We run pallet warehouses with our own drivers and workshops, and the long, repetitive floor-level runs take up too much of the drivers' time. We want a driverless low-lift pallet truck for them, which our mechanics will maintain at our cost.

1. Volume is 200 trucks a year. This is a middle-priced machine; downtime costs us more than the last saving on purchase.
2. Payload is 2,000 kg with the load centre 600 mm from the fork root.
3. It enters 800 x 1,200 mm EUR pallets from the narrow side: two openings 227 mm wide and 100 mm high, either side of a 145 mm block.
4. It lifts the pallet at least 90 mm clear of the floor within 5 s, and refuses to drive off with a gross overload.
5. Loads stand up to 1,700 mm high, pallet included. The truck must still find its way while carrying one.
6. Limits over everything: 2,150 mm long, 900 mm wide, 2,300 mm high, turning radius 1,900 mm, 900 kg with battery.
7. It travels at 5 km/h between stations and may creep when approaching a pallet. It starts fully loaded on a 5% ramp and keeps its grip across 5 mm dips.
8. It uses our stock battery: 24 V, 250 Ah lead-acid, in a steel tray 710 x 210 x 590 mm high, 230 kg. One person must change it from the side, onto our changing stand, without lifting gear.
9. Anyone on foot must be able to take over and drive, lift and lower by hand.
10. It must satisfy ISO 3691-4 for driverless trucks. Any stop must also hold the load where it is.
11. Wheels, bearings, bushes and the drive motor must be replaceable in our workshops without cutting or welding, and bought parts should be common types.
12. Use is indoors, on dry concrete, 5 to 35 °C.

The designer's answer:

**What has to be carried, and where**

1. **Rollers under the forks, no mast.** A counterbalanced truck fails on size. With its front axle 100 mm behind the fork root, 2,000 kg acts 700 mm ahead of it. A 900 kg truck would need its centre of mass 1,556 mm behind that axle, but only 1,000 mm of length is left behind the root. A mast over support legs would work, but puts 19.6 kN x 0.6 m = 11.8 kN m into a carriage for a lift of 90 mm. So the whole load frame rises 125 mm on its own rollers. Fork tops go from 85 to 210 mm, which lifts a pallet 110 mm. The forks are 165 mm wide and 540 mm across, leaving about 30 mm either side in the openings.

2. **Load cases.** With forks up, the rollers stand 1,335 mm from the drive wheel. Each takes 2,000 x (600 + 468) / 1,335 / 2 = 800 kg, or about 9 kN with the truck's own share.

**Lifting both ends with one cylinder**

3. **A crank and push rods.** Cylinders in the forks would keep the frame simpler, but the front linkage needs up to 9 kN x 139 / 34 = 37 kN a side. At 120 bar that is a 63 mm bore, in a fork 55 mm deep. One 55 mm cylinder therefore stands between drive frame and load frame. A crank with 200 mm arms turns as the frame rises, and its 52 mm fingers push a rod through each fork to a cast rocker. Two upper links complete the parallelogram and keep the drive frame upright.

4. **Cylinder force.** Payload, load frame and battery ask about 24 kN, or 26 with pin friction. The relief valve at 120 bar gives 2,376 mm² x 12 MPa = 28.5 kN. A pallet over roughly 2.2 to 2.4 t stalls, the forks-up switch stays open, and the truck won't drive off. A check valve holds the load.

5. **Forks.** Each is a 6 mm S355 channel with a 10 x 35 bar inside each web. With the payload at one point, bending is worst as the pallet leaves the floor: 7.6 kN x 320 mm = 2.4 kN m, plus 0.2 from the rod's offset. On 22 cm³, with the tension that balances the rod's push, that is about 135 MPa. Without the bars it passes 300. Fatigue at the tips' welds has still to be worked out. The tips need a hollow, tapering shape round the rocker, so they are steel sand castings.

6. **Pivots that a workshop can renew.** Wrapped bronze-lined bushes run on heat-treated 42CrMo4 pins of 20 to 30 mm. A flat on each headed pin lies under a small bar, so wear stays in the bush or, at the cylinder, in its plain eyes. Lugs are drilled 0.25 mm over size and welded on mandrels; shim rings take up the side play.

**Driving, steering and keeping grip**

7. **One driven, steered wheel.** Two fixed drive wheels steered by speed difference would have to scrub, because their axle is parallel to the rollers' and the two never meet. One 230 mm polyurethane wheel turns 90° either way.

8. **Traction.** A 5% ramp asks 2,800 kg x 9.81 x 0.05 = 1.37 kN, and rolling at 2% another 0.55. The motor's 13 N m peak through 23.6:1 at 92% gives 282 N m, or 2.45 kN at the tyre. The spring-applied brake holds 16 x 23.6 / 0.115 = 3.3 kN.

9. **Steering.** Turning on the spot asks about 0.7 x 7.7 kN x 75 / 4 = 100 N m. The servo gives 0.95 x 50 x 86/17 x 0.8 = 190. The gearbox turns in a sealed slewing bearing; a separate encoder checks the real angle.

10. **Soft casters.** Rigid ones would lift the drive wheel in a dip. Each caster stands under a sprung arm. The empty truck keeps an estimated 3.8 kN on the drive wheel; a 5 mm dip costs 2 x 5 x 91 N/mm = 0.9 kN. The four 2 mm shims over each caster come out one by one as the tyre wears.

**Seeing past its own load**

11. **A lidar above everything.** On the drive cover, a lidar would face its own pallet. A raised load tops out at 1,810 mm; the lidar's window starts at 2,032. Two 20 mm plate posts carry it, cranked 250 mm toward the forks, so it overhangs them by 133 mm instead of 383.

12. **People.** A safety scanner guards the drive end. Nothing equivalent guards the fork end, so the safety controller trips above 0.3 m/s forks first. That end also needs safety-rated person detection that stops the truck; which device sees past a carried pallet, and how it is muted while the forks enter one, has to be worked out. Scanner and three stop buttons drop contactor, brake and lowering valve together.

**Battery, hand control and moving cables**

13. **Battery on balls.** The tray rolls sideways on eight ball units, behind a latch that falls shut and is watched by a switch. The box round it is also the load frame's structure.

14. **Hand control.** A sprung tiller sets a steering sensor, so the hand never turns the loaded wheel.

15. **Cables and hose.** Battery leads hang in loops between the frames. The hose only follows the cylinder's small swing, since the cylinder's foot is on the drive frame. Motor phases loop over the steering axis. The fork camera's cable stands in an arch that takes up the lift.

**Making 200 a year**

- Frames, lugs, posts: S355, laser-cut, bent where needed, welded; the slewing seat is milled after welding.
- Gear case: cored ductile-iron sand casting, machined in three set-ups.
- Rockers and rod eyes: investment cast 42CrMo4, quenched and tempered, bores ground.
- Pins, shafts, rods: turned; gears hobbed.
- Drive cover and lid: thermoformed ABS, needing draft and generous radii.
- Top cowl and tiller head: injection moulded. Their tools are the hardest to justify at this volume.
- Bought: motors, brake, bevel pair, slewing bearing, cylinder, power pack, wheels, bearings, and the electronics apart from two small CAN boards.

**Assembly and service**

1. Weld and coat the frames; press in bushes.
2. Fit glands and clips behind the drive unit, then casters.
3. Bolt the gearbox under the deck; lower the motor in from above. The gearbox stays hung on the slewing bearing by four screws of its own when the motor is changed.
4. Shim, pin and bolt on the gantry.
5. Fit power pack and controllers.
6. Build linkage and rollers into the load frame; pin the frames together, reaching the cylinder's foot through hand holes.
7. Roll in the battery; fit tiller, cables, covers and scanner; calibrate.

**Check against the brief**

- 2,000 kg at 600 mm: **missed for tall goods.** The fork camera reaches 167 mm out, so full-size goods over about 110 mm high sit with their centre at 767 mm. That puts 925 kg of payload on each roller and, with the truck's share, slightly more than its 1,000 kg rating. The camera and its conduit must move back behind the fork root, which returns each roller to about 9 kN against 9.8 rated, to be weighed on the loaded truck; a place clear of the battery that still sees the pallet's openings has to be found, and may lengthen the box.
- Pallet entry: met, 85 mm forks in 100 mm openings.
- Lift: 110 mm met; 125 / 31 mm/s = 4 s, to be tested loaded. Overload lock-out: to be tested.
- View over a 1,700 mm load: met, by 222 mm. Mast sway: to be tested.
- Size: met, 1,940 mm at its longest, about 790 wide over the stop button and the camera cable's arch, 2,082 high. Turning radius: met, about 1,710 mm with forks low.
- Mass: budget 800 kg, to be weighed.
- 5 km/h: met drive end first (5.9), but not in curves with the wheel past 15°, which it has to take at 0.9 m/s, or 3.2 km/h. Ramp start and grip in dips: to be tested.
- Tall loads sideways: to be tested. With the load's centre of mass at 960 mm and a half base of 150 mm there, a curve at about 0.15 g starts to tip the truck onto its caster stops. At full speed a steady curve with the wheel at 45° would reach 0.10 g, which leaves too little for a swerve or a sloping floor. So the truck must slow to 0.9 m/s before its wheel turns past 15°, and the safety controller must stop it above 1 m/s there; neither function is in the model yet. With both, the worst steady curve is 1.64² x sin 30° / (2 x 1.335) = 0.50 m/s², or 0.05 g.
- Battery change: **missed** as drawn, since nothing stops the tray on its way out and the stand must be in place first. A second catch must hold the tray until the docked stand releases it. How the two meet has to be worked out on the stand itself, and may cost a fitting there. The change by one person: to be tested.
- Hand driving: provided, to be tested.
- ISO 3691-4: **missed** as drawn, since the fork end has no person detection. The rest of it, and holding the load at a stop: to be tested.
- Repair without cutting or welding: met; wheels, bearings, bushes and motor are bolted, pinned or pressed. The ball and taper roller bearings are common types; the bevel pair is cut to drawing, so keep a spare. Whether the cylinder, slewing bearing and traction motor are stock types has to be asked of their makers.
- Indoor use at 5 to 35 °C: to be tested.
- Price: not costed.

**Open points, not yet in the model that follows**

- Tray catch and fork-end detection: no truck is released to work among people without them.
- Speed limits in curves: to be added to the traction and safety controllers before any tall load is carried.
- Fork camera's new place: holds up release too, as the rated load depends on it.

design.py (build123d, millimetres) builds the pieces and their assembly, and ends with product, the parts list, where each made piece names the folder of its shop programs. Its other words: bodies: what moves as one, the first standing still; joins: how the copies of a body hold; joints: a tree, each at 0 in the pose drawn; after: joints that move first; holds_by: the pair that keeps a setting, or hand, or load; stops: copies that meet at the end of a range; loops: pins that close a linkage; couples: gears, screws, belts and cables; rolls: how it runs on the floor; springs: their two ends; cables: drawn only; order: each copy with the way it comes from, and how far; show: about six seconds of the product at work; comes_out: pulls right out; along: threaded on before the wire is fixed; carries: the load of its use; yearly: how many are made in a year; spec: the ratings, loads, sizes and flows of such a product; drives: what moves each axis; tools: tool points with their payload. Part 1 of 7:

FILE: design.py
"""Driverless 2 t low-lift pallet truck, drawn with its forks raised. Forks toward -x, x = 0 at the fork root."""
from functools import cache
from math import acos, asin, atan2, cos, degrees, hypot, pi, radians, sin, tan

from build123d import *


# ---- Body and forks
HALF_WIDTH = 360
PLATE = 6  # forks, battery box and side plates
BEND = 10  # their inside bend radius
LUG = 15  # lugs, keels and crank fingers
EDGE_BREAK, SIDE_BREAK = 0.3, 0.4  # open cut edges of plates too large for the tumbler are broken before coating, on the weldments as the welds are dressed
LIFT = 125
FORK_LENGTH, FORK_WIDTH, FORK_DEPTH, FORK_SPAN = 1150, 165, 55, 540  # enter an 800 x 1200 EUR pallet
FORK_TOP = 85 + LIFT
FORK_Y = (FORK_SPAN - FORK_WIDTH) / 2
FORK_HEEL = 90  # how far a fork runs on under the battery
STIFFENER = (10, 35)  # a flat bar inside each web of a fork
FORK_SCREW_AT = (-150, STIFFENER[1] / 2 - FORK_DEPTH)  # a screw draws each bar against its web
HEEL_X, HEEL_T = 78, 10  # the plate across the forks' heels
TIP_JOINT, TIP_SHOULDER, TIP_NOSE_WIDTH = -700, -990, 96
TIP_DEPTH, TIP_SKID, TIP_NOSE_DEPTH, TIP_CHEEK, TIP_DRAFT = 78, (-960, -74), 42, 16, 1.2
TIP_LOCK_LEAN, TIP_LOCK_PIN = 45, 40  # the rocker pin's spring pin leans away from the metal under the bore, and is driven out from above
TIP_WINDOW = (-1040, -812, 100)  # from, to, width

# ---- Battery box
BOX_LENGTH, BOX_BOTTOM, BOX_TOP, BOX_REAR_BOTTOM = 300, 150, 970, 175
BOX_FLOOR, BOX_BACK, BOX_STEP = 284, 246, 895  # floor's top, back wall's inner face, its step
BOX_WINDOW = (30, 244, 942)  # the battery slides out through it: from, to, top
SILL_R = 14  # the window's lower corners, at the foot of the strips that hold the back wall up
WALL_LEG, WALL_LEG_KEEL, WALL_LEG_TOE = 180, 235, 14  # a leg of the back wall ties each keel to the box's side: its lower edge at the side and at the keel, width of its toe
BOX_NOTCH = (205, 162, 928)  # hand notch under the lid: half widths, floor
BATTERY, BATTERY_X, BATTERY_PAD = (210, 710, 590), 32, 3  # it is pushed in against two rubber pads
BATTERY_EYES, BATTERY_EYE_Z, BATTERY_EYELET = (47, 200), 922, (52, 862, 12)  # its handle hangs between the eyes
BALLS = [(x, y) for y in (-320, -107, 107, 320) for x in (56, 216)]  # it rolls out on ball units
BALL_D, BALL_CUP, BALL_RIM, BALL_OUT = 22, (36, 19.7), (45, 2.8), 9.8
BATTERY_Z = BOX_FLOOR + BALL_OUT
FLAT_BAR = (25, 15)  # battery guides, bulkhead ribs and lift flag
GUIDE_LENGTH, GUIDE_Z = 680, (330, 840)
LATCH_AT, LATCH_T, LATCH_SCREW = (268, 872), 15, (10, 16)
LATCH_STOP, LATCH_SWING = (21, -45), 75  # radius and angle of the pin that stops it short of upright, so that it falls shut behind the battery
LATCH_SWITCH, LATCH_NOTCH = (20, -95), 13  # radius and angle of a safety switch that sees it only when it is shut; radius of the notch's floor
HAND_HOLES, HAND_HOLE = ((-115, 425), (115, 425)), (110, 130)  # behind the battery, for the ram's foot pin and hose
WALL_STEP_HALF = 342  # the back wall's step passes inside the gap guards
CONDUIT_Z = 890
BATTERY_LEAD_X, BATTERY_LEAD_Y = 273, (175, 200)
BATTERY_PLUG, PLUG_AT, PLUG_HOLES, PLUG_EAR = (182, 70, 33), (-40, 943), 34.9, 24
LID_HEIGHT, LID_WALL, LID_EDGE, LID_CORNER, LID_DRAFT = 52, 3, 22, 26, 3
LID_TRAY = (150, 500, 8)
HINGE_Y, HINGE_RISE, HINGE_T, HINGE_PITCH, HINGE_HOLE = 200, 6.5, 6, 30, 15  # friction hinges
HINGE_AT = (BOX_LENGTH + HINGE_RISE, BOX_TOP + 1)

# ---- Lift linkage
LINK, LINK_DROP, LINK_Y, LINK_T = 200, 30, 250, 20  # crank arms and upper links: length, angle when raised
CRANK_AT, CRANK_SHAFT, CRANK_TUBE, CRANK_BUSH = (140, 225), 30, 60, 34
FINGER, FINGER_LEAN = 52, 12
UPPER_AT = (275, 730)
ROCKER_AT, ROCKER_ARM, ROCKER_LEVER, ROCKER_LEAN = (-780, 152), 140, 35, 42
ROCKER_HALF, ROCKER_INSIDE, ROCKER_HUB, ROCKER_FLAT = 66, 45, 18, 15  # the rod passes over the flat
ROLLER_D, ROLLER_WIDTH = 85, 86
PIN, BIG_PIN, PIN_BUSH, BIG_BUSH = 20, 25, 23, 28
PLAY, LUG_PLAY = 0.04, 0.25  # off every running pin; on the hole of every lug, which is welded on a jig's mandrel
FLOAT, CRANK_FLOAT, AXLE_FLOAT = 1.5, 2, 0.5  # room at a circlip: over a welded pair of lugs, at each keel, at a cast rocker
END_PLAY = 0.2  # left by the shim ring that is picked for each welded pair
HEAD_FLAT, KEEPER, KEEPER_LENGTH, KEEPER_GAP = 1, (6, 6), 16, 0.3  # a flat on each pin's head lies under a bar on the lug, so only the bush turns
EYE_R, EYE_WIDTH, EYE_NECK, EYE_LENGTH = 15, 30, 20, 88
ROD_D, ROD_THREAD, ROD_PITCH, ROD_STUD, ROD_ADJUST, ROD_NUT = 30, 22, 1.5, 26, 18, 11
RAM_FOOT, RAM_HEAD, RAM_STROKE = (290, 400), (290, 855), 124
RIB_Y, RIB_TOE = 42, 8  # the ram's ribs stand either side of its barrel
LINK_LUG = 10
CIRCLIPS = {20: (19, 1.2, 4), 25: (23.9, 1.2, 4.4), 30: (28.6, 1.5, 5)}  # DIN 471: groove, thickness, lug


def polar(at, length, angle):
    return (at[0] + length * cos(radians(angle)), at[1] + length * sin(radians(angle)))


CRANK_FOOT = polar(CRANK_AT, LINK, -LINK_DROP)
UPPER_FOOT = polar(UPPER_AT, LINK, -LINK_DROP)
FINGER_ANGLE = -90 - FINGER_LEAN
ROD_REAR = polar(CRANK_AT, FINGER, FINGER_ANGLE)
LEVER_ANGLE = 90 + ROCKER_LEAN
ROD_FRONT = polar(ROCKER_AT, ROCKER_LEVER, LEVER_ANGLE)
ARM_ANGLE = 180 + degrees(asin((ROCKER_AT[1] - ROLLER_D / 2) / ROCKER_ARM))
ROLLER_AT = polar(ROCKER_AT, ROCKER_ARM, ARM_ANGLE)
ROD_ANGLE = degrees(atan2(ROD_REAR[1] - ROD_FRONT[1], ROD_REAR[0] - ROD_FRONT[0]))
ROD_CENTRES = hypot(ROD_REAR[1] - ROD_FRONT[1], ROD_REAR[0] - ROD_FRONT[0])
ROD_BODY = round(ROD_CENTRES - 2 * EYE_LENGTH - ROD_ADJUST - 6)
ROD_GRIP, LINK_GRIP, BIG_GRIP = EYE_WIDTH + 2 + 2 * LUG, LINK_T + 2 + 2 * LINK_LUG, LINK_T + 2 + 2 * LUG
RAM_GRIP = 2 * RIB_Y + LUG
CRANK_GRIP, AXLE_GRIP = FORK_SPAN + 2 * (LUG + CRANK_FLOAT), 2 * (ROCKER_INSIDE + LUG + AXLE_FLOAT)
KEEL_Y = FORK_SPAN / 2 + LUG / 2

# ---- Drive frame
SIDE_REAR, SIDE_TOP, SIDE_BOTTOM = 310, 880, 35
LOBE_X, LOBE_R, LOBE_LAP = 545, 100, 20  # the skirt lobes are rolled, without a bulge
SIDE_EDGE = ((466, SIDE_TOP), (503, 745), (530, 560), (536, 400), (536, 266))
LOBE_ROWS = ((0, 35, 260), (22.5, 37, 243), (45, 42, 214), (67.5, 54, 181), (90, 75, 150))  # angle round the corner, bottom, top
UPPER_VENTS = dict(x=388, z=782, lean=1.2, length=38, count=10, pitch=18)
LOWER_VENTS = dict(x=376, z=314, lean=2, length=68, count=4, pitch=17)
VENT = 7
SIDE_HOLE, SIDE_HOLE_D = (368, 180), 12
BULKHEAD_X, BULKHEAD_T, BULKHEAD_BOTTOM, SHELF_TOP, SHELF_FRONT = 330, 10, 160, 886, 454
FACE_X = BULKHEAD_X + BULKHEAD_T
SHELF_BEND, SHELF_RELIEF = 20, 35  # inside radius; the swivel stop's slot runs out through the bend, this far down, so that bending leaves it true
DECK_Z, DECK_T, DECK_FRONT, DECK_HALF, DECK_BORE, RING_SEAT = 360, 20, 605, 215, 206, 1
BULKHEAD_RIB_TOP, BULKHEAD_ARCH = 565, (160, 338)  # the gear case swings through the arch: half width, top
GAP_GUARD_T, GAP_GUARD_Y, GAP_GUARD_Z, GAP_GUARD_X = 4, 348.5, 170, 266  # keeps fingers from between the two frames, right up to the side plates' top
WEB_Y, WEB_T, WEB_BOTTOM = 194, 15, 110
BUMPER_X, BUMPER_Z = LOBE_X + LOBE_R - 2 * PLATE, LOBE_ROWS[-1][1:]
CASTER_AT, CASTER_HEIGHT, CASTER_PLATE, CASTER_D, CASTER_TRAIL, CASTER_HOLES = (490, 268), 128, 15, 100, 30, (80, 72)
# Each caster stands under a softly sprung swing arm and takes 0.5 to 0.9 kN, so that the drive wheel keeps 3.8 kN or more, and 2.9 in a 5 mm dip
CASTER_MOUNT, CASTER_SHIM, CASTER_SHIMS = (102, 94), 2, 4  # one shim comes out for each 2 mm that the drive tyre wears
CASTER_ARM = CASTER_HEIGHT + CASTER_SHIMS * CASTER_SHIM
CASTER_PIVOT, CASTER_BOSS = (365, CASTER_ARM + CASTER_PLATE / 2), (36, 110)
CASTER_SPRING, SPRING_X = dict(wire=6, outer=49, active_coils=8, free_length=116, fitted_length=96), 564  # 21 N/mm
SPRING_FOOT = CASTER_ARM + CASTER_PLATE
SPRING_TOP = SPRING_FOOT + CASTER_SPRING["fitted_length"]
SPRING_POST, CASTER_RISE, CASTER_SCREW = 32, 24, (12, 45)  # the post stops the arm above, the shoulder screw in it below
WEB_FACE = WEB_Y + WEB_T / 2
CASTER_GRIP = WEB_T + CASTER_BOSS[1] + 2 + LUG
PACK_AT, PACK_HOLES = (FACE_X, -275, 325), 60  # hydraulic power pack
PACK_BOLTS = [(PACK_AT[1] + s * PACK_HOLES / 2, PACK_AT[2]) for s in (-1, 1)]
COOLER_AT, COOLER_SIZE = (FACE_X, 0, 760), (430, 180, 8)  # controller plate
COOLER_HOLES = [(u, v) for u in (-25, 200) for v in (-78, 78)]
# Boxed units: place on their plate, width, height, depth
TRACTION_UNIT, STEER_UNIT = ((-125, 0), 160, 140, 60), ((115, 0), 120, 120, 45)
CONTACTOR, FUSE, STEER_FUSE = ((255, 430), 70, 110, 70), ((322, 415), 44, 120, 36), ((140, 440), 44, 100, 36)
HORN, JUNCTION, RELAY = ((-180, 540), 70, 70, 32), ((-313, 705), 72, 150, 60), ((313, 690), 50, 80, 36)
SWITCHGEAR = (CONTACTOR, FUSE, STEER_FUSE, HORN, JUNCTION, RELAY)
UNIT_FOOT, UNIT_EAR = 4, 7
MAIN_LEAD, PHASE_LEAD, SIGNAL_LEAD, SOCKET = 14, 12, 4, 8  # diameters of a 50 mm2 core, a 35 mm2 core and a signal lead; length of a socket
CORD, CAMERA_LEAD = 6, 8  # diameters of a 4 mm2 core or a safety sensor's cord, and of the fork camera's flexing cable
PHASE_Z, MAIN_Z, MAIN_CLIP_Y, RAIL_Z, RAIL_CLIP_Y = (716, 746, 776), (590, 612), (115, -45), 572, (70, -100)  # where leads are clipped
BATTERY_GLANDS, HOSE_WAY = ((324, 542), (286, 542)), (-150, 455, 40)  # plus, then minus; y, z, diameter
LATCH_GLAND = (-322, 585)
LIFT_SWITCHES, SWITCH_REACH, SWITCH_LENGTH = ((RIB_Y, 640), (85, 640)), 42, 60  # set 2.5 from a ram rib's edge with the forks up, and from the flag with the forks down
FLAG_AT, FLAG_LENGTH = (LIFT_SWITCHES[1][0], LIFT_SWITCHES[1][1] + RAM_STROKE), 69

# ---- Covers
HOOD_FRONT, HOOD_CORNER, HOOD_BELLY = 630, 560, 200  # front face, corner, height at which they are upright
HOOD_LEAN, HOOD_CORNER_LEAN, HOOD_RISE = 106, 82, 710
HOOD_BACK, HOOD_BOTTOM, HOOD_TOP, HOOD_HALF, HOOD_FACET = 455, 151, 890, 351, 235
HOOD_WALL, HOOD_EDGE, HOOD_DRAFT = 4, 22, 4
CREASE, CREASE_R, CREASE_DEPTH = ((55, 700), (238, 700), (277, 765)), 8, 1  # a round furrow across each corner of the cover, seen square on that corner
DIMPLE_AT, DIMPLE_FLOOR, DIMPLE_DRAFT, DIMPLE_RIM = (576, 228, 729), 13, 40, (4, 1)  # the cover's upper screws lie in dimples
STAY_D, STAY_LENGTH = 16, DIMPLE_AT[0] - HOOD_WALL - FACE_X  # they go into two stays
COWL_BACK, COWL_HALF, COWL_BOTTOM, COWL_WALL, COWL_GAP = 352, 185, 762, 3, 0.6
COWL_BLEND = COWL_WALL / 2  # inside, where the cubby leaves the skin; its mouth is rounded by one wall more
COWL_PULL = 10  # it leaves its mould forward and this much upward
CUBBY = (-140, 802, 53, 56, 520)  # y, z, width, height and x of its floor
CUBBY_WINDOW = (-140, 809, 66, 76)  # in the cover under it
PANEL_T = 4
COWL_SCREWS = [(x, y) for x in (372, 430) for y in (-160, 160)]
DISCONNECT_AT, KEY_AT, CONDUIT_AT = (405, -228), (405, 240), (388, -283)

# ---- Drive unit, about a point on the floor under the steering axis
STEER_X = 468
WHEEL_D, WHEEL_WIDTH, WHEEL_RIM, WHEEL_WEB, WHEEL_PCD, WHEEL_PILOT = 230, 75, 186, 12, 80, 50
AXLE_Z = WHEEL_D / 2
SPUR_MODULE, MOTOR_TEETH, SPUR_TEETH = 1.5, 20, 84
BEVEL_MODULE, BEVEL_TEETH, CROWN_TEETH, BEVEL_FACE, BEVEL_SHIFT = 3, 8, 45, 22, 0.45
RING_MODULE, RING_TEETH, STEER_TEETH = 3, 86, 17
SPUR_BACKLASH, RING_BACKLASH = 0.1, 0.2
PINION_Y = SPUR_MODULE * (MOTOR_TEETH + SPUR_TEETH) / 2
STEER_Y = RING_MODULE * (RING_TEETH + STEER_TEETH) / 2
CROWN_PHASE, BEVEL_PHASE = 270 % (360 / CROWN_TEETH), (270 - 180 / BEVEL_TEETH) % (360 / BEVEL_TEETH)  # the teeth stand in mesh
MOTOR_PHASE = (90 + 180 / MOTOR_TEETH + (270 - BEVEL_PHASE) * SPUR_TEETH / MOTOR_TEETH) % (360 / MOTOR_TEETH)
# ISO 355: bore, outside, width, cup width, cone width, corner, roller, rollers, their lean, apex, its distance to a roller's middle
T30207, T30205 = (35, 72, 18.25, 15, 17, 1.5, 8.7, 17, 11.931, -117.359, 129.395), (25, 52, 16.25, 13, 15, 1, 6.3, 16, 11.921, -82.886, 93.196)
RACEWAY, CONE_FIT, CUP_FIT = 13.856, 0.02, 0.03  # the cones sit on m6 seats, the cups in N7 ones
BOSS_D, BOSS_END, BOSS_RIB = 92, -9.5, (T30207[2], 32)
MESH_SHIM = 0.5  # behind the crown wheel and the bevel pinion; picked from 0.1 to 1 for the mounting distances marked on the lapped pair
CONE_BACK = BOSS_RIB[1] + T30207[2]
CROWN_BACK, CROWN_FRONT, CROWN_BORE = CONE_BACK + MESH_SHIM, 88, 32
CROWN_FIT, SPUR_FIT = 0.05, 0.04  # both wheels are pressed on warm, so that their keys don't take the reversing torque
SEAL, SEAL_SINK = (50, 72, 8), 1  # DIN 3760
CHAMBER_R, CHAMBER_BORE, CHAMBER_BACK, CHAMBER_FLOOR, CHAMBER_FACE, COVER_PCD = 86, 142, 39, 48, 118, 157
COVER_SEAT, COVER_SPIGOT, COVER_RING, COVER_GROOVE = 145, 8, (140, 3), (140.3, 4)  # the O-ring is squeezed 22%
SLEEVE_D, SLEEVE_BOTTOM, SLEEVE_SEAT, SLEEVE_TOP, SLEEVE_FLANGE, SLEEVE_SCREW = 62, 188, 255, 261, 100, 41
SLEEVE_RIB = (204, SLEEVE_TOP - T30205[2])
PAN_BOTTOM, PAN_FLOOR, PAN_TOP, PAN_R, PAN_WALL, HAUNCH_Z = 238, 253, 297, 76, 9, 216  # the pan clears the tyre by 8
PAN_FLAT, OIL_LEVEL, OIL_DRAIN = -46, 272, (0, 58)  # all gears and bearings run in one oil bath
CASE_CORNER, CASE_EAR = (79, 76), polar((0, PINION_Y), 79, 40)
CASE_SCREWS, CASE_DOWELS = [(s * x, y) for x, y in (CASE_CORNER, CASE_EAR, (29, -29)) for s in (-1, 1)], [(-76, 54), (76, 54)]
DOWEL_SLOT = (9, 8)  # the second dowel stands in a slot of the case top and of the ring gear, along the line between the two: it only keeps them from turning
TOP_RING, TOP_GROOVE, TOP_RING_WAY = (155, 2), (2.5, 1.6), ((0, 0, 33.5), (0, PINION_Y, 70.5))  # an O-ring in the pan's rim, inside all its screws, is squeezed 20%
VENT_HEAD, VENT_FLATS, VENT_BORE, VENT_THREAD = (16, 50), (14, 10), 5, 26  # the gearbox breathes through a hollow ring screw over the middle of the spur wheel, where no oil is thrown
BREATHER_THREAD, BREATHER_RING = (8, 1, 10), (8.2, 11.5, 1)  # diameter, pitch, depth
SPUR_Z, SPUR_WIDTH, SPUR_BORE, MOTOR_SHAFT = 264, 18, 22, 16
SPUR_ACCESS, PULLER_PCD = 14, 70  # holes that pass the sleeve's screws; spur wheel and crown wheel each have two M8 threads for a puller
NOSE_BORE, NOSE_PLAY, NOSE_RING, NOSE_GROOVE = 60.1, 0.4, (56, 2.5), (56.2, 3.3)  # the motor's spigot centres it; its nose only carries an O-ring, squeezed 22%
CASE_TOP_T, RING_WIDTH, RING_HUB = 14, 20, 2
CASE_TOP_PLATE, CASE_TOP_STEP = 15, -50  # the top is faced flat from this y on, where it lies on the pan
RING_Z = PAN_TOP + CASE_TOP_T
SLEW_Z, SLEW_BORE, SLEW_RACE, SLEW_D, SLEW_PCD = RING_Z + RING_WIDTH + RING_HUB, 130, 200, 250, 226
MOTOR_Z, MOTOR_PCD, MOTOR_FLANGE, MOTOR_D, MOTOR_LENGTH = DECK_Z + RING_SEAT + 2, 165, 12, 144, 200
MOTOR_SQUARE, RING_SCREW_LENGTH = 145, 55  # square IEC flange FF165
BRAKE_PCD, BRAKE_D, BRAKE_HEIGHT, BRAKE_FLANGE, ENCODER_PCD = 112, 128, 57.4, 9, 64
BRAKE_BORE, BRAKE_HUB = 20, (34, 20)  # the brake's hub is keyed on the motor's shaft, between a shoulder and a circlip
STEER_SHAFT, STEER_NOSE, STEER_HOLES, STEER_HUB = 20, 60, 70, (32, 16)
ANGLE_SHAFT, ANGLE_HUB, ANGLE_HOLES, ANGLE_FLANGE = 12, (24, 16), 80, 6  # the steering encoder has a pinion of its own on the ring gear, opposite the motor's
STOP_AT, STOP_SIZE = (118, -107), (20, 40)  # the gear case's top meets a stop 5 degrees past full lock
# Spacer sleeves: bore, outside, length. Those between the cones are faced to give the bearings 0.03 of preload.
HUB_SPACER = (36, 41, BOSS_RIB[1] - BOSS_RIB[0] + 2 * (T30207[2] - T30207[4]))
PINION_SPACER = (26, 31, SLEEVE_RIB[1] - SLEEVE_RIB[0] + 2 * (T30205[2] - T30205[4]))
PINION_WASHER, SPUR_WASHER, CROWN_WASHER = (5.5, 22, 3), (9, 32, 6), (11, 44, 10)

# ---- Tiller, about its pitch pin
SWIVEL_X, TILLER_AT, TILLER_SWING, TILLER_SWIVEL = 420, (440, 950), 80, 40  # at full lock the hands keep 25 or more from the posts and the cover
TURRET_Z, TURRET_T, TURRET_D, SWIVEL_STOP, SWIVEL_STOP_D = 892, 12, 110, 53, 12  # with the stop pin under it
# Two springs, hooked on the stop pin under the shelf, pull the tiller straight
CENTRING_SPRING, CENTRING_Z, CENTRING_SCREW = dict(wire=1.6, outer=14, active_coils=46, free_length=96, fitted_length=135), 858, (8, 25)
CENTRING_SCREWS = [(SWIVEL_X - SWIVEL_STOP, y) for y in (-145, 145)]
SPINDLE_NECK, SPINDLE_BORE, HOUSING_LENGTH, HOUSING_D, HOUSING_FLANGE, HOUSING_EAR = 32, 12, 48, 64, 92, 10
HOUSING_TOP = SHELF_TOP - BULKHEAD_T
HOUSING_SCREWS = [polar((0, 0), 39, a) for a in (-110, -50, 50, 110)]
SENSOR_PITCH = 56
CHEEK_T, CHEEK_GAP, CHEEK_R, PITCH_PIN = 8, 8, 34, 12
PITCH_STOP, PITCH_STOP_D, PITCH_STOP_ANGLE = 21, 10, 160
PITCH_SENSOR_EAR = (0, -24)
STRUT_FOOT, STRUT_HEAD = (19, -19), (8, 124)  # gas spring
NECK_ROWS = ((-36, -33, 34, 43), (20, -33, 34, 40), (75, -31, 32, 34), (130, -30, 32, 36), (178, -11, 38, 60))  # z, back, front, half width
HEAD_AT, HEAD_LEAN = (-2, 150), 35  # the head has a flat back cover
GUARD_T, GUARD_HALF, GUARD_TOP, GRIP_D, GRIP_V, GRIP_END = 44, 188, 170, 30, 150, 163  # 40 of room for the fingers under each grip
GUARD_SEAT, WING_END = ((50, 42), (GRIP_END, 92)), 130  # where the head lies in the guard
HEAD_HALF, HEAD_TOP, HEAD_BACK, HEAD_FRONT, HEAD_WALL = 50, 194, -GUARD_T / 2, 34, 3
HEAD_CORNER, HEAD_EDGE, WING_FRONT, WING_EDGE = 12, 10, GUARD_T / 2 + 2, 4.5
HEAD_BLEND = HEAD_WALL / 2  # where the wings leave the middle; one wall more inside
HEAD_COVER_T, HEAD_BOARD_V, HEAD_BUTTONS = 3, 96, [(y, 174) for y in (-22, 0, 22)]
BUTTON_JOBS = ("lift", "horn", "lower")  # in the order of the buttons, and of their pins on the node board
HEAD_COVER_SCREWS = [(s * y, v) for s in (-1, 1) for y, v in ((39, 58), (39, 178), (116, 76.5))]
HEAD_TAB, HEAD_TAB_SCREWS = (80, 27), [(y, 34) for y in (-30, 30)]  # the cover's tab on the guard: width, lower edge
BAR_D, THROTTLE_W, REVERSE_X, REVERSE_PEG, CABLE_X, THROTTLE_LEAD_V = 16, 22, 9, 22, -7, GRIP_V - 13
REVERSE_BASE, REVERSE_TRAVEL = 5, 4
BOARD, BOARD_HOLES, BOARD_T = (70, 56), (62, 48), 1.6  # CAN node board
BUS_PLUG, INPUT_PLUG = (-22, -21), (4, -21)  # their first pins

# ---- Gantry
POST_Y, POST_T, POST_WIDTH, POST_FOOT = 322, 20, 100, 795
POST_SHIM = 2  # the gantry drops between its seats with this much room a side; each gap is packed with a shim of 0.5 to 4
POST_LOWER, POST_UPPER, POST_KNEE, POST_SHOULDER, POST_TOP = 375, 125, 1085, 1845, 1962  # centre lines and heights
POST_BEND = 60  # inside radius of a post's two bends
POST_HOLES, POST_HOLE = (1704, 1734, 1764), 14
POST_BOLTS = [(x, z) for x in (360, 410) for z in (815, 860)]
POST_PIN = (388, 820)  # a spring pin locates each foot
CROSSBAR = (40, 80, 3)
CROSSBARS = (((POST_UPPER, 1352), 180), ((318, 1105), 45))  # place and turn: the lower one lies along the crank, clear of the tiller at any swivel
BEACON = (40, 45)
ARM_Z, ARM_SCREWS = 1620, 50
TOP_PLATE, TOP_PLATE_T = (-72, 470, 120, 74), 8  # from, to, widths
TOP_SCREWS = [(POST_UPPER + x, y) for x in (-30, 30) for y in (-35, 35)]
LIDAR_X, LIDAR_HOLES, LIDAR_SPACER = -8, 60, 14
CAMERA, CAMERA_AT, CAMERA_TILT, CAMERA_HOLE = (78, 68, 84), (516, 1872), 45, 22
BRACKET_T, BRACKET_SCREWS = 3, ((418, 0), (452, 0))
FORK_CAMERA_AT, FORK_BRACKET_SCREWS = (-128, 429), ((-16, 412), (16, 412))
CASE_BACK, CASE_DEPTH, CASE_WIDTH, CASE_HEIGHT, CASE_Z = 370, 95, 700, 300, 1610  # computer box
CASE_T, CASE_EDGE, CASE_LAP = 1.5, 12, 42
CASE_LID_SCREWS = (-250, 0, 250)
SCREEN_AT, SCREEN, SCREEN_CUT = (188, -15), (200, 138), (186, 124)
STOP_BUTTON_X, GLAND_X, AERIAL_Y = 428, 28, -310
BACK_GLANDS = ((-292, ARM_Z - CASE_Z), (108, 96))  # M16, for the fork camera and the mast: y and z
BACKPLATE = (680, 260, 5)  # with the units on it
COMPUTER, SAFETY_UNIT, CONVERTER = ((-20, 30), 200, 150, 62), ((-215, 40), 110, 110, 70), ((-160, -88), 120, 70, 42)
SWITCH_UNIT, INERTIAL_UNIT, NODE_AT = ((200, 82), 130, 70, 32), ((130, -85), 56, 44, 22), (220, -50)
SCANNER_X, SCANNER_Z, SCANNER, SCANNER_ROOF = 701, 62, (96, 104, 88), 218
SCANNER_WAY = (-130, 122)  # its cable's hole in the bumper
SCANNER_HOLES, GUARD_SCREWS, SCANNER_GUARD_T = 60, [(y, z) for y in (-68, 68) for z in (95, 135)], 5

PITCH = {3: 0.5, 4: 0.7, 5: 0.8, 6: 1, 8: 1.25, 10: 1.5, 12: 1.75, ROD_THREAD: ROD_PITCH}
CLEAR = {3: 3.4, 4: 4.5, 5: 5.5, 6: 6.6, 8: 9, 10: 11, 12: 13.5}
PRESSED = {6: 5.98, 8: 7.98, 10: 9.97, 12: 11.97}  # reamed undersize for ISO 2338 m6 pins
LEAD_IN = 1.5  # depth of the chamfer that leads a seal or a cup into its bore
UP, DOWN = (Align.CENTER, Align.CENTER, Align.MIN), (Align.CENTER, Align.CENTER, Align.MAX)
CORNER = (Align.MIN, Align.MIN, Align.MIN)
X, Y, Z = Vector(1, 0, 0), Vector(0, 1, 0), Vector(0, 0, 1)
SIDES = (-1, 1)
FLIP = Rot(180, 0, 0)


# ---- Features that recur
def facing(at, way):
    """A place whose z looks along way."""
    return Location(Plane(origin=at, z_dir=way))


def across(at, y=0, angle=0):
    """A place in the side view: x, z and a turn in that view. Its z lies across the truck, toward -y."""
    return Pos(at[0], y, at[1]) * Rot(90, 0, 0) * Rot(0, 0, angle)


def grid(u, v, at=(0, 0)):
    return [(at[0] + i * u / 2, at[1] + j * v / 2) for i in SIDES for j in SIDES]


def circle_of(pcd, count, start=0):
    return [polar((0, 0), pcd / 2, start + 360 * k / count) for k in range(count)]


def block(x, y, z, mode=Mode.ADD):
    with Locations((min(x), min(y), min(z))):
        return Box(abs(x[1] - x[0]), abs(y[1] - y[0]), abs(z[1] - z[0]), align=CORNER, mode=mode)


def pads(places, d, height):
    with Locations(*places):
        Cylinder(d / 2, height, align=UP)


def bores(places, d, depth):
    with Locations(*places):
        Cylinder(d / 2, depth, align=DOWN, mode=Mode.SUBTRACT)


def tapped(places, d, depth):
    """Blind threads, drilled three pitches deeper."""
    bores(places, d, depth)
    bores(places, round(d - PITCH[d], 1), depth + 3 * PITCH[d])


def lead_ins(places, d, depth=LEAD_IN):
    """30 degree chamfers at the mouths of bores."""
    with Locations(*places):
        Cone(d / 2, d / 2 + depth * tan(radians(30)), depth, align=DOWN, mode=Mode.SUBTRACT)


def holes(points, d):
    with Locations(*points):
        Circle(d / 2, mode=Mode.SUBTRACT)


def outline(*corners):
    """A face through corners (u, v) or (u, v, radius)."""
    with BuildSketch() as s:
        add(Face(Wire.make_polygon([c[:2] for c in corners])))
        for c in corners:
            if len(c) > 2:
                fillet(s.vertices().sort_by_distance((*c[:2], 0))[0], c[2])
    face = s.sketch.face()
    return face if face.normal_at().Z > 0 else -face


def both_sides(*half):
    return outline(*half, *[(-c[0], *c[1:]) for c in half[::-1]])


def ring(bore, outside, length):
    """A sleeve, bush or washer, standing on z = 0."""
    with BuildPart() as p:
        with BuildSketch():
            Circle(outside / 2)
            holes([(0, 0)], bore)
        extrude(amount=length)
    return p.part


def belt(*wheels):
    """The face inside a band laid anticlockwise round circles (u, v, radius); radius 0 is a corner."""
    ways = [degrees(atan2(b[1] - a[1], b[0] - a[0]) - acos((a[2] - b[2]) / hypot(b[0] - a[0], b[1] - a[1]))) for a, b in zip(wheels, wheels[1:] + wheels[:1])]
    edges = []
    for k, a in enumerate(wheels):
        b, came, goes = wheels[(k + 1) % len(wheels)], ways[k - 1], ways[k]
        if a[2]:
            edges.append(Edge.make_three_point_arc(*(polar(a, a[2], came + (goes - came) % 360 * f) for f in (0, 0.5, 1))))
        edges.append(Edge.make_line(polar(a, a[2], goes), polar(b, b[2], goes)))
    return Face(Wire(edges))


def strip(line, t, r):
    """The section of bent sheet whose outer face follows line, the metal on its left; r is the inside radius."""
    ways = [atan2(b[1] - a[1], b[0] - a[0]) for a, b in zip(line, line[1:])]
    near, far = [], []
    for p, came, goes in zip(line, ways[:1] + ways, ways + ways[-1:]):
        turn = (goes - came + pi) % (2 * pi) - pi
        near.append((*p, *([r + t * (turn > 0)] if turn else [])))
        far.append((*polar(p, t / cos(turn / 2), degrees(came + turn / 2) + 90), *([r + t * (turn < 0)] if turn else [])))
    return outline(*near, *far[::-1])


def dressed(plate, t, size=EDGE_BREAK, where=lambda at: True, open_holes=()):
    """A cut and bent plate with the square edges of both its skins broken; of its round holes, only the sizes that lie open."""
    with BuildPart() as p:
        add(plate)
        sides = {}
        for face in p.faces():
            for edge in face.edges():
                sides.setdefault(edge, []).append(face.normal_at(edge @ 0.5))
        square = [e for e, ways in sides.items() if abs(ways[0].dot(ways[-1])) < 0.5 and e.length > t + 0.1]
        chamfer([e for e in square if (round(e.length / pi, 1) in open_holes if e.is_closed else where(e @ 0.5))], size)
    return p.part


def turned(*profile):
    """Revolves (radius, z) corners about z."""
    return revolve(Plane.XZ * outline(*profile), Axis.Z)


def arc_slot(at, radius, start, end, width):
    """Cuts the way of a pin that swings from start to end."""
    with Locations(at):
        SlotArc(Edge.make_circle(radius, start_angle=start, end_angle=end), width, mode=Mode.SUBTRACT)


def flank(module, teeth, backlash, shift=0, tip=None):
    """Radius and half angle of a 20 degree involute tooth, from root to tip."""
    pitch, involute = module * teeth / 2, lambda a: tan(a) - a
    base, root, top = pitch * cos(radians(20)), pitch - (1.25 - shift) * module, pitch + (tip or 1 + shift) * module
    half = (pi * module / 2 + 2 * shift * module * tan(radians(20)) - backlash) / (2 * pitch) + involute(radians(20))
    radii = [max(base, root) + (top - max(base, root)) * f for f in (0, 0.2, 0.45, 0.7, 1)]
    return [(root, half)] * (root < base) + [(r, half - involute(acos(base / r))) for r in radii]


def gear(module, teeth, backlash):
    """A spur gear's face, a tooth on +x."""
    rows, edges = flank(module, teeth, backlash), []
    for k in range(teeth):
        rise, fall = ([polar((0, 0), r, 360 * k / teeth + s * degrees(a)) for r, a in rows] for s in SIDES)
        for side in (rise, fall):
            edges += [Edge.make_spline([Vector(p) for p in side[-5:]])] + [Edge.make_line(*side[:2])] * (len(side) > 5)
        edges += [Edge.make_line(rise[-1], fall[-1]), Edge.make_line(fall[0], polar((0, 0), rows[0][0], 360 * (k + 1) / teeth - degrees(rows[0][1])))]
    face = Face(Wire(edges))
    return face if face.normal_at().Z > 0 else -face


def keyed_bore(d, width, depth):
    """Cuts a bore with a DIN 6885 keyway on +x."""
    Circle(d / 2, mode=Mode.SUBTRACT)
    Rectangle(d / 2 + depth, width, align=(Align.MIN, Align.CENTER), mode=Mode.SUBTRACT)


def key_seat(d, z, width, length, depth):
    """Cuts a DIN 6885 key seat on the +x side of a shaft along z."""
    with BuildSketch(Plane.YZ.offset(d / 2 - depth)) as seat:
        with Locations((0, z)):
            SlotOverall(length, width, rotation=90)
    extrude(seat.sketch, depth + 1, mode=Mode.SUBTRACT)


def grooved(d, start, way=1):
    """The corners of a DIN 471 groove that begins at start, and of the chamfered shaft end beyond it."""
    groove, t, _ = CIRCLIPS[d]
    r = (d - PLAY) / 2
    return [(u, start + way * v) for u, v in ((r, 0), (groove / 2, 0), (groove / 2, t + 0.1), (r, t + 0.1), (r, t + 2.3), (r - 0.8, t + 3.1))]


def sockets(places):
    """A boss for each lead's plug or lug, given as its floor and the lead's diameter; those for signals are keyed."""
    for at, d in places:
        pads([at * Pos(0, 0, -2)], d + 6, SOCKET + 2)
        bores([at * Pos(0, 0, SOCKET)], d + 0.4, SOCKET)
        if d < 10:
            with Locations(at):
                Box(1.5, d / 2 + 1.5, SOCKET, align=(Align.CENTER, Align.MIN, Align.MIN), mode=Mode.SUBTRACT)


CLIP_REACH, CLIP_WALL, CLIP_EAR = {6: 10.5, 8: 11.5, 12: 13.5, 14: 14}, 2.3, 1.6  # P-clips: from the screw to the lead


def clip_at(d, under, out, ear):
    """The place of a P-clip's screw, for a lead that passes over that point of a wall."""
    return Location(Plane(Vector(under) + ear * CLIP_REACH[d], out.cross(ear), out))


MAIN_CLIPS = [*[clip_at(MAIN_LEAD, (BOX_BACK + PLATE, y, 640), X, s * Y) for y, s in zip(BATTERY_LEAD_Y, SIDES)],
              *[clip_at(MAIN_LEAD, (FACE_X, y, z), X, s * Z) for z, s in zip(MAIN_Z, SIDES) for y in MAIN_CLIP_Y]]
LOOM_CLIPS = [*[clip_at(PHASE_LEAD, (FACE_X + COOLER_SIZE[2], 0, z), X, -Z) for z in PHASE_Z], clip_at(PHASE_LEAD, (FACE_X, -10, 655), X, -Z),
              *[clip_at(PHASE_LEAD, (440, y, HOUSING_TOP), -Z, -X) for y in (110, -110)]]
SCANNER_CLIP = clip_at(CORD, (590, WEB_T - WEB_FACE, 300), Y, -X)
CORD_CLIPS = [*[clip_at(CORD, (FACE_X, y, RAIL_Z), X, -Z) for y in RAIL_CLIP_Y], clip_at(CORD, (BOX_BACK + PLATE, -280, 795), X, -Y)]
# The fork camera's cable is clipped down the left post, on the battery box and, above the battery's way, on studs inside it
DOWNHILL = (X - Z).normalized()
WELD_STUD_M, WELD_STUD_PITCH, WELD_STUD_L, WELD_STUD_FLANGE, WELD_STUD_H = 5, 0.8, 12, 6.5, 1
POST_CLIPS = [*[clip_at(CAMERA_LEAD, (x, POST_T / 2 - POST_Y, z), Y, ear) for x, z, ear in ((160, 1540, -X), (200, 1290, DOWNHILL.cross(-Y)), (385, 1105, DOWNHILL.cross(-Y)))],
              *[clip_at(CAMERA_LEAD, (x, -POST_T / 2 - POST_Y, 940), -Y, ear) for x, ear in ((408, -X), (342, X))]]
WINDOW_CLIP = clip_at(CAMERA_LEAD, (280, -HALF_WIDTH, 952), -Y, DOWNHILL)
STUD_CLIPS = [*[clip_at(CAMERA_LEAD, (x, PLATE + WELD_STUD_H - HALF_WIDTH, 948), Y, Z) for x in (140, 70)], *[clip_at(CAMERA_LEAD, (PLATE + WELD_STUD_H, y, 912), X, -Z) for y in (-225, -110)]]


# ---- Load frame
@cache
def fork_channel():
    half = FORK_WIDTH / 2
    with BuildPart() as p:
        section = strip([(half, -FORK_DEPTH), (half, 0), (-half, 0), (-half, -FORK_DEPTH)], PLATE, BEND)
        extrude(Plane.YZ.offset(TIP_JOINT) * section, FORK_HEEL - TIP_JOINT)
        bores([across(FORK_SCREW_AT, -half)], CLEAR[10], FORK_WIDTH)
    return p.part


@cache
def make_fork():
    return dressed(fork_channel(), PLATE, where=lambda at: at.X < 0)  # its heel is welded


def flat_bar(section, length):
    """Sawn stock, standing on z = 0."""
    with BuildPart() as p:
        Box(*section, length, align=UP)
    return p.part


@cache
def make_fork_stiffener():
    with BuildPart() as p:
        add(flat_bar(STIFFENER, FORK_HEEL - TIP_JOINT))
        bores([facing((STIFFENER[0] / 2, 0, FORK_SCREW_AT[0] - TIP_JOINT), X)], 10, STIFFENER[0])  # M10
    return p.part


@cache
def make_battery_guide():
    return flat_bar(FLAT_BAR, GUIDE_LENGTH)


@cache
def heel_plate_blank():
    half = [(FORK_SPAN / 2 - FORK_WIDTH - 0.2, FORK_TOP - FORK_DEPTH), (FORK_SPAN / 2 - FORK_WIDTH - 0.2, FORK_TOP, BEND + PLATE), (FORK_SPAN / 2, FORK_TOP), (FORK_SPAN / 2, BOX_FLOOR - PLATE)]
    with BuildPart() as p:
        extrude(both_sides(*half), HEEL_T)
    return p.part


@cache
def make_heel_plate():
    return dressed(heel_plate_blank(), HEEL_T, where=lambda at: at.Y < BOX_FLOOR - PLATE - 1)  # its top edge is welded


@cache
def fork_tip_casting():
    """The tip with stock on its butt end, about the forks' origin: its top at z = 0."""
    half, nose, wall = FORK_WIDTH / 2, TIP_NOSE_WIDTH / 2, TIP_CHEEK

    def plan(inset, rear):
        side = [(rear, half - inset), (TIP_SHOULDER, half - inset, 300), (inset - FORK_LENGTH, nose - inset * 0.8, 40 - inset)]
        return outline(*side, *[(c[0], -c[1], *c[2:]) for c in side[::-1]])

    with BuildPart() as hollow:
        extrude(-(Pos(0, 0, -PLATE) * plan(wall, TIP_JOINT + 40)), TIP_DEPTH, taper=-1.5)
        fillet([e for e in hollow.edges().group_by(Axis.Z)[-1] if e.center().X < TIP_JOINT], 5)
    with BuildPart() as p:
        extrude(-plan(0, TIP_JOINT + 20), TIP_DEPTH + 5, taper=TIP_DRAFT)
        skid = outline((TIP_JOINT + 3, 1), (TIP_JOINT + 1.8, -FORK_DEPTH), (TIP_JOINT - 1, -FORK_DEPTH), (TIP_JOINT - 45, -TIP_DEPTH, 40), (ROCKER_AT[0] - 35, -TIP_DEPTH, 200), (*TIP_SKID, 200), (-FORK_LENGTH - 5, -TIP_NOSE_DEPTH), (-FORK_LENGTH - 5, 1))
        extrude(Plane.XZ * skid, FORK_WIDTH, both=True, mode=Mode.INTERSECT)
        add(hollow.part, mode=Mode.SUBTRACT)
        with BuildSketch(Plane.XY.offset(-PLATE - 1)) as window:
            with Locations(((TIP_WINDOW[0] + TIP_WINDOW[1]) / 2, 0)):
                RectangleRounded(TIP_WINDOW[1] - TIP_WINDOW[0], TIP_WINDOW[2], 22)
        extrude(window.sketch, PLATE + 2, taper=3, mode=Mode.SUBTRACT)
    return p.part


TIP_PIN_Y = FORK_WIDTH / 2 - TIP_CHEEK / 2
TIP_LOCK = Pos(ROCKER_AT[0], TIP_PIN_Y, ROCKER_AT[1] - FORK_TOP) * Rot(0, -TIP_LOCK_LEAN, 0)


@cache
def fork_tip_faced():
    with BuildPart() as p:
        add(fork_tip_casting())
        split(bisect_by=Plane.YZ.offset(TIP_JOINT), keep=Keep.BOTTOM)
    return p.part


@cache
def make_fork_tip():
    with BuildPart() as p:
        add(fork_tip_faced())
        butt = p.faces().sort_by(Axis.X)[-1]
        chamfer([e for e in butt.edges() if abs((e @ 0.5).Y) > FORK_WIDTH / 2 - TIP_CHEEK + 3 or (e @ 0.5).Z > -1], EDGE_BREAK)  # on its outside
        bores([facing((ROCKER_AT[0], -FORK_WIDTH / 2, ROCKER_AT[1] - FORK_TOP), -Y)], PIN, FORK_WIDTH)
        bores([TIP_LOCK * Pos(0, 0, TIP_LOCK_PIN / 2 + 2)], 5, TIP_DEPTH)  # spring pin
        with Locations(TIP_LOCK * Pos(0, 0, TIP_LOCK_PIN / 2 + 2)):  # for the drift
            Cylinder(3.5, TIP_DEPTH, align=UP, mode=Mode.SUBTRACT)
            Cone(2.5, 3.5, 0.6, align=DOWN, mode=Mode.SUBTRACT)
    return p.part


@cache
def battery_box_plate():
    w, (wide, narrow, floor) = HALF_WIDTH, BOX_NOTCH
    with BuildPart() as p:
        plan = strip([(BOX_LENGTH, w), (0, w), (0, -w), (BOX_LENGTH, -w)], PLATE, BEND)
        extrude(Pos(0, 0, BOX_BOTTOM) * plan, BOX_TOP - BOX_BOTTOM)
        with BuildSketch(Plane.XZ) as sides:
            add(outline((60, BOX_BOTTOM - 1), (60, BOX_BOTTOM), (130, BOX_BOTTOM, 80), (200, BOX_REAR_BOTTOM, 80), (BOX_LENGTH + 1, BOX_REAR_BOTTOM), (BOX_LENGTH + 1, BOX_BOTTOM - 1)))
            with Locations(CRANK_AT):
                Circle(CRANK_SHAFT / 2 + 2)  # the crank shaft goes in here
        extrude(sides.sketch, w, both=True, mode=Mode.SUBTRACT)
        with BuildSketch(Plane.XZ) as window:
            a, b, top = BOX_WINDOW
            add(outline((a, BOX_FLOOR - 1, SILL_R), (b, BOX_FLOOR - 1, SILL_R), (b, top, 20), (a, top, 20)))
            with Locations(LATCH_AT):
                Circle(4.2)
            with Locations(polar(LATCH_AT, *LATCH_STOP)):
                Circle(PRESSED[8] / 2)
            with Locations(polar(LATCH_AT, *LATCH_SWITCH)):
                Circle(6)  # M12 x 1
        extrude(window.sketch, w, mode=Mode.SUBTRACT)
        bores([WINDOW_CLIP], 5, PLATE)  # M5
        with BuildSketch(Plane.YZ) as front:
            add(outline((-wide, BOX_TOP), (-narrow, floor, 20), (narrow, floor, 20), (wide, BOX_TOP)))
            for s in SIDES:
                a, b, r = s * FORK_Y - FORK_WIDTH / 2 - 0.2, s * FORK_Y + FORK_WIDTH / 2 + 0.2, BEND + PLATE
                add(outline((a, BOX_BOTTOM), (b, BOX_BOTTOM), (b, FORK_TOP, r), (a, FORK_TOP, r)))
            with Locations((0, CONDUIT_Z)):
                Circle(14)
            with Locations(*FORK_BRACKET_SCREWS):
                Circle(3)  # M6
        extrude(front.sketch, PLATE, mode=Mode.SUBTRACT)
    return p.part


@cache
def make_battery_box():
    return dressed(battery_box_plate(), PLATE, open_holes=[CRANK_SHAFT + 4])


PLUG_PLACE = Location(Plane((BOX_LENGTH - PLATE, *PLUG_AT), Y, -X))
PLUG_SCREWS = [(BATTERY_PLUG[0] / 4, s * PLUG_HOLES / 2) for s in SIDES]


SPANNER_HOLE = 30  # for a socket on the power pack's bolts


@cache
def back_wall_plate():
    with BuildPart() as p:
        section = strip([(BOX_BACK + PLATE, WALL_LEG), (BOX_BACK + PLATE, BOX_STEP), (BOX_LENGTH, BOX_STEP), (BOX_LENGTH, BOX_TOP)], PLATE, BEND)
        extrude(Plane.XZ * section, HALF_WIDTH - PLATE, both=True)
        for s in SIDES:
            block((BOX_BACK + BEND + 3 * PLATE, BOX_LENGTH), (s * WALL_STEP_HALF, s * HALF_WIDTH), (BOX_STEP, BOX_TOP), Mode.SUBTRACT)
        with BuildSketch(Plane.YZ.offset(BOX_BACK)) as ways:
            add(both_sides((HALF_WIDTH - PLATE - WALL_LEG_TOE, WALL_LEG), (FORK_SPAN / 2, WALL_LEG_KEEL), (FORK_SPAN / 2, BOX_FLOOR - PLATE, PLATE)))  # between its legs
            with Locations(*HAND_HOLES):
                RectangleRounded(*HAND_HOLE, 25)
            with Locations(*PACK_BOLTS):
                Circle(SPANNER_HOLE / 2)
        extrude(ways.sketch, PLATE, mode=Mode.SUBTRACT)
        bores(MAIN_CLIPS[:2] + CORD_CLIPS[2:], 5, PLATE)  # M5
        bores([(BATTERY_LEAD_X, y, BOX_STEP + PLATE) for y in BATTERY_LEAD_Y], 20, PLATE)
        bores([facing((BOX_LENGTH, s * HINGE_Y + k * HINGE_PITCH / 2, HINGE_AT[1] - HINGE_HOLE), X) for s in SIDES for k in SIDES], 5, PLATE)  # M5
        bores([PLUG_PLACE * Pos(*at) for at in PLUG_SCREWS], 6, PLATE)  # M6
    return p.part


@cache
def make_back_wall():
    return dressed(back_wall_plate(), PLATE, where=lambda at: abs(at.Y) < HALF_WIDTH - PLATE - 1, open_holes=[SPANNER_HOLE])  # its sides are welded


FLOOR_DRAIN = 30


@cache
def battery_floor_plate():
    w = HALF_WIDTH - PLATE
    with BuildPart() as p:
        with BuildSketch():
            add(outline((PLATE, -w, BEND + 1), (BOX_BACK, -w), (BOX_BACK, w), (PLATE, w, BEND + 1)))
            holes([(BOX_BACK / 2, y) for y in (-60, 60)], FLOOR_DRAIN)
            holes(BALLS, BALL_CUP[0] + 0.2)
        extrude(amount=-PLATE)
    return p.part


@cache
def make_battery_floor():
    return dressed(battery_floor_plate(), PLATE, open_holes=[FLOOR_DRAIN])

@cache
def make_keel():
    x, z = CRANK_AT
    with BuildPart() as p:
        with BuildSketch():
            add(outline((PLATE - x, FORK_TOP - FORK_DEPTH - z), (20, FORK_TOP - FORK_DEPTH - z, 40), (BOX_BACK - x, 10, 20), (BOX_BACK - x, BOX_FLOOR - PLATE - z), (PLATE - x, BOX_FLOOR - PLATE - z)))
            holes([(0, 0)], CRANK_SHAFT + LUG_PLAY)
        extrude(amount=LUG / 2, both=True)
    return p.part


@cache
def make_ram_rib():
    wall, step, floor = BOX_BACK + PLATE - RAM_HEAD[0], BOX_STEP - RAM_HEAD[1], BOX_FLOOR - PLATE - RAM_HEAD[1]
    with BuildPart() as p:
        with BuildSketch():
            add(belt((0, 0, 26), (-1, step, 0), (wall + BEND, step, 0), (wall, step - BEND, 0), (wall, floor, 0), (wall + RIB_TOE, floor, 0)))
            holes([(0, 0)], BIG_PIN + LUG_PLAY)
        extrude(amount=LUG / 2, both=True)
    return p.part


@cache
def make_link_lug():
    wall = BOX_BACK + PLATE - UPPER_AT[0]
    with BuildPart() as p:
        with BuildSketch():
            add(belt((0, 0, 22), (wall, 40, 0), (wall, -40, 0)))
            holes([(0, 0)], PIN + LUG_PLAY)
        extrude(amount=LINK_LUG / 2, both=True)
    return p.part


@cache
def make_battery_latch():
    with BuildPart() as p:
        with BuildSketch():
            add(belt((0, 0, LATCH_STOP[0] + 2), (-42, 0, 12)))
            holes([(0, 0)], LATCH_SCREW[0] + 0.1)
        extrude(amount=LATCH_T)
        with BuildSketch() as notch:  # its flanks meet the stop pin
            add(belt(*[(*polar((0, 0), r, LATCH_STOP[1] + a), 4.05) for r, a in ((0, 0), (40, 0), (40, LATCH_SWING))]))
            Circle(LATCH_NOTCH, mode=Mode.SUBTRACT)
            fillet(notch.vertices().sort_by_distance((0, 0, 0))[:2], 2)
        extrude(notch.sketch, LATCH_T, mode=Mode.SUBTRACT)
    return p.part


@cache
def make_lift_flag():
    return flat_bar(FLAT_BAR, FLAG_LENGTH)


@cache
def lid_form(inset):
    """The lid as a solid, inset from its outer face; its rim's middle is the origin."""
    lean = 1 / cos(radians(LID_DRAFT))
    with BuildPart() as p:
        with BuildSketch():
            RectangleRounded(BOX_LENGTH - 2 * inset * lean, 2 * HALF_WIDTH - 2 * inset * lean, LID_CORNER - inset)
        extrude(amount=LID_HEIGHT - inset, taper=LID_DRAFT)
        fillet(p.edges().group_by(Axis.Z)[-1], LID_EDGE - inset)
        with BuildSketch(Plane.XY.offset(LID_HEIGHT - inset)) as tray:  # for papers
            grow = inset * tan(radians(20))
            RectangleRounded(LID_TRAY[0] + 2 * grow, LID_TRAY[1] + 2 * grow, 30 + grow)
        extrude(-tray.sketch.face(), LID_TRAY[2], taper=50, mode=Mode.SUBTRACT)
        level = lambda z: [e for e in p.edges().filter_by_position(Axis.Z, z - inset - 0.01, z - inset + 0.01) if abs(e.center().X) < LID_TRAY[0] / 2 + 9 and abs(e.center().Y) < LID_TRAY[1] / 2 + 9]
        fillet(level(LID_HEIGHT - LID_TRAY[2]), 8 + inset)
        fillet(level(LID_HEIGHT), 12 - inset)
    return p.part


LID_PLACE = Pos(BOX_LENGTH / 2, 0, BOX_TOP + 0.1)  # on the paint
LID_LEAVES = [Pos(HINGE_AT[0], s * HINGE_Y, HINGE_AT[1]) * Rot(0, -LID_DRAFT, 0) * Rot(180, 0, 0) for s in SIDES]
BOX_LEAVES = [Pos(HINGE_AT[0], s * HINGE_Y, HINGE_AT[1]) for s in SIDES]


def leaf_screws(leaves, x, way=X):
    return [at * facing((x - HINGE_RISE, k * HINGE_PITCH / 2, -HINGE_HOLE), way) for at in leaves for k in SIDES]


@cache
def make_battery_lid():
    with BuildPart() as p:
        add(lid_form(0))
        add(lid_form(LID_WALL), mode=Mode.SUBTRACT)
        bores([LID_PLACE.inverse() * at for at in leaf_screws(LID_LEAVES, 1)], CLEAR[5], LID_WALL + 2)
    return p.part


@cache
def make_lid_lip():
    """Glued inside the lid's rim, it fills the notch."""
    wide, narrow, floor = BOX_NOTCH
    with BuildPart() as p:
        extrude(both_sides((narrow - 2, floor + 3 - BOX_TOP, 18), (wide - 4, 0), (wide - 4, 22, 4)), LID_WALL)
    return p.part


@cache
def make_fork_camera_bracket():
    seat, tip = FORK_CAMERA_AT[1] - CAMERA[2] / 2, FORK_CAMERA_AT[0] - 32
    with BuildPart() as p:
        extrude(Plane.XZ * strip([(tip, seat - PLATE), (0, seat - PLATE), (0, seat + 42)], PLATE, BEND), 28, both=True)
        bores([facing((0, *at), X) for at in FORK_BRACKET_SCREWS], CLEAR[6], PLATE)
        bores([(FORK_CAMERA_AT[0] + s * CAMERA_HOLE, 0, seat) for s in SIDES], CLEAR[5], PLATE)
    return p.part


# ---- Lift linkage
CRANK_HALF, CRANK_SEAT_LENGTH = FORK_SPAN / 2 - FLOAT, 30
CRANK_SEAT = [(CRANK_BUSH / 2 - 1, CRANK_HALF - CRANK_SEAT_LENGTH), (CRANK_BUSH / 2, CRANK_HALF - CRANK_SEAT_LENGTH), (CRANK_BUSH / 2, CRANK_HALF - 1), (CRANK_BUSH / 2 + 0.5, CRANK_HALF), (CRANK_TUBE / 2, CRANK_HALF)]


@cache
def make_crank_tube():
    with BuildPart() as p:
        turned(*CRANK_SEAT, *[(r, -z) for r, z in CRANK_SEAT[::-1]])
    return p.part


def lever(hub, length, end, bore, t):
    """A plate that is welded on the crank tube."""
    with BuildPart() as p:
        with BuildSketch():
            add(belt((0, 0, hub), (length, 0, end)))
            holes([(0, 0)], CRANK_TUBE + 0.2)
            holes([(length, 0)], bore)
        extrude(amount=t / 2, both=True)
    return p.part


@cache
def make_crank_arm():
    return lever(46, LINK, 30, BIG_BUSH, LINK_T)


@cache
def make_crank_finger():
    return lever(40, FINGER, 20, PIN + LUG_PLAY, LUG)


@cache
def make_upper_link():
    with BuildPart() as p:
        with BuildSketch():
            add(belt((0, 0, 21), (LINK, 0, 21)))
            holes([(0, 0), (LINK, 0)], PIN_BUSH)
        extrude(amount=LINK_T / 2, both=True)
    return p.part


def axle(d, grip):
    """A pin with a circlip at each end, grip apart."""
    end = grooved(d, grip / 2)
    with BuildPart() as p:
        turned((0, -end[-1][1]), *[(r, -z) for r, z in end[::-1]], *end, (0, end[-1][1]))
    return p.part


def headed_pin(d, grip):
    end, head = grooved(d, -grip / 2 - FLOAT, -1), d / 2 + 3
    with BuildPart() as p:
        turned((0, grip / 2 + 4), (head - 0.8, grip / 2 + 4), (head, grip / 2 + 3.2), (head, grip / 2), (end[0][0], grip / 2), *end, (0, end[-1][1]))
        with Locations((d / 2 + HEAD_FLAT, 0, grip / 2)):
            Box(head, 2 * head, 4, align=(Align.MIN, Align.CENTER, Align.MIN), mode=Mode.SUBTRACT)
    return p.part


@cache
def make_pin_keeper():
    return flat_bar(KEEPER, KEEPER_LENGTH)


@cache
def make_crank_shaft():
    return axle(CRANK_SHAFT, CRANK_GRIP)
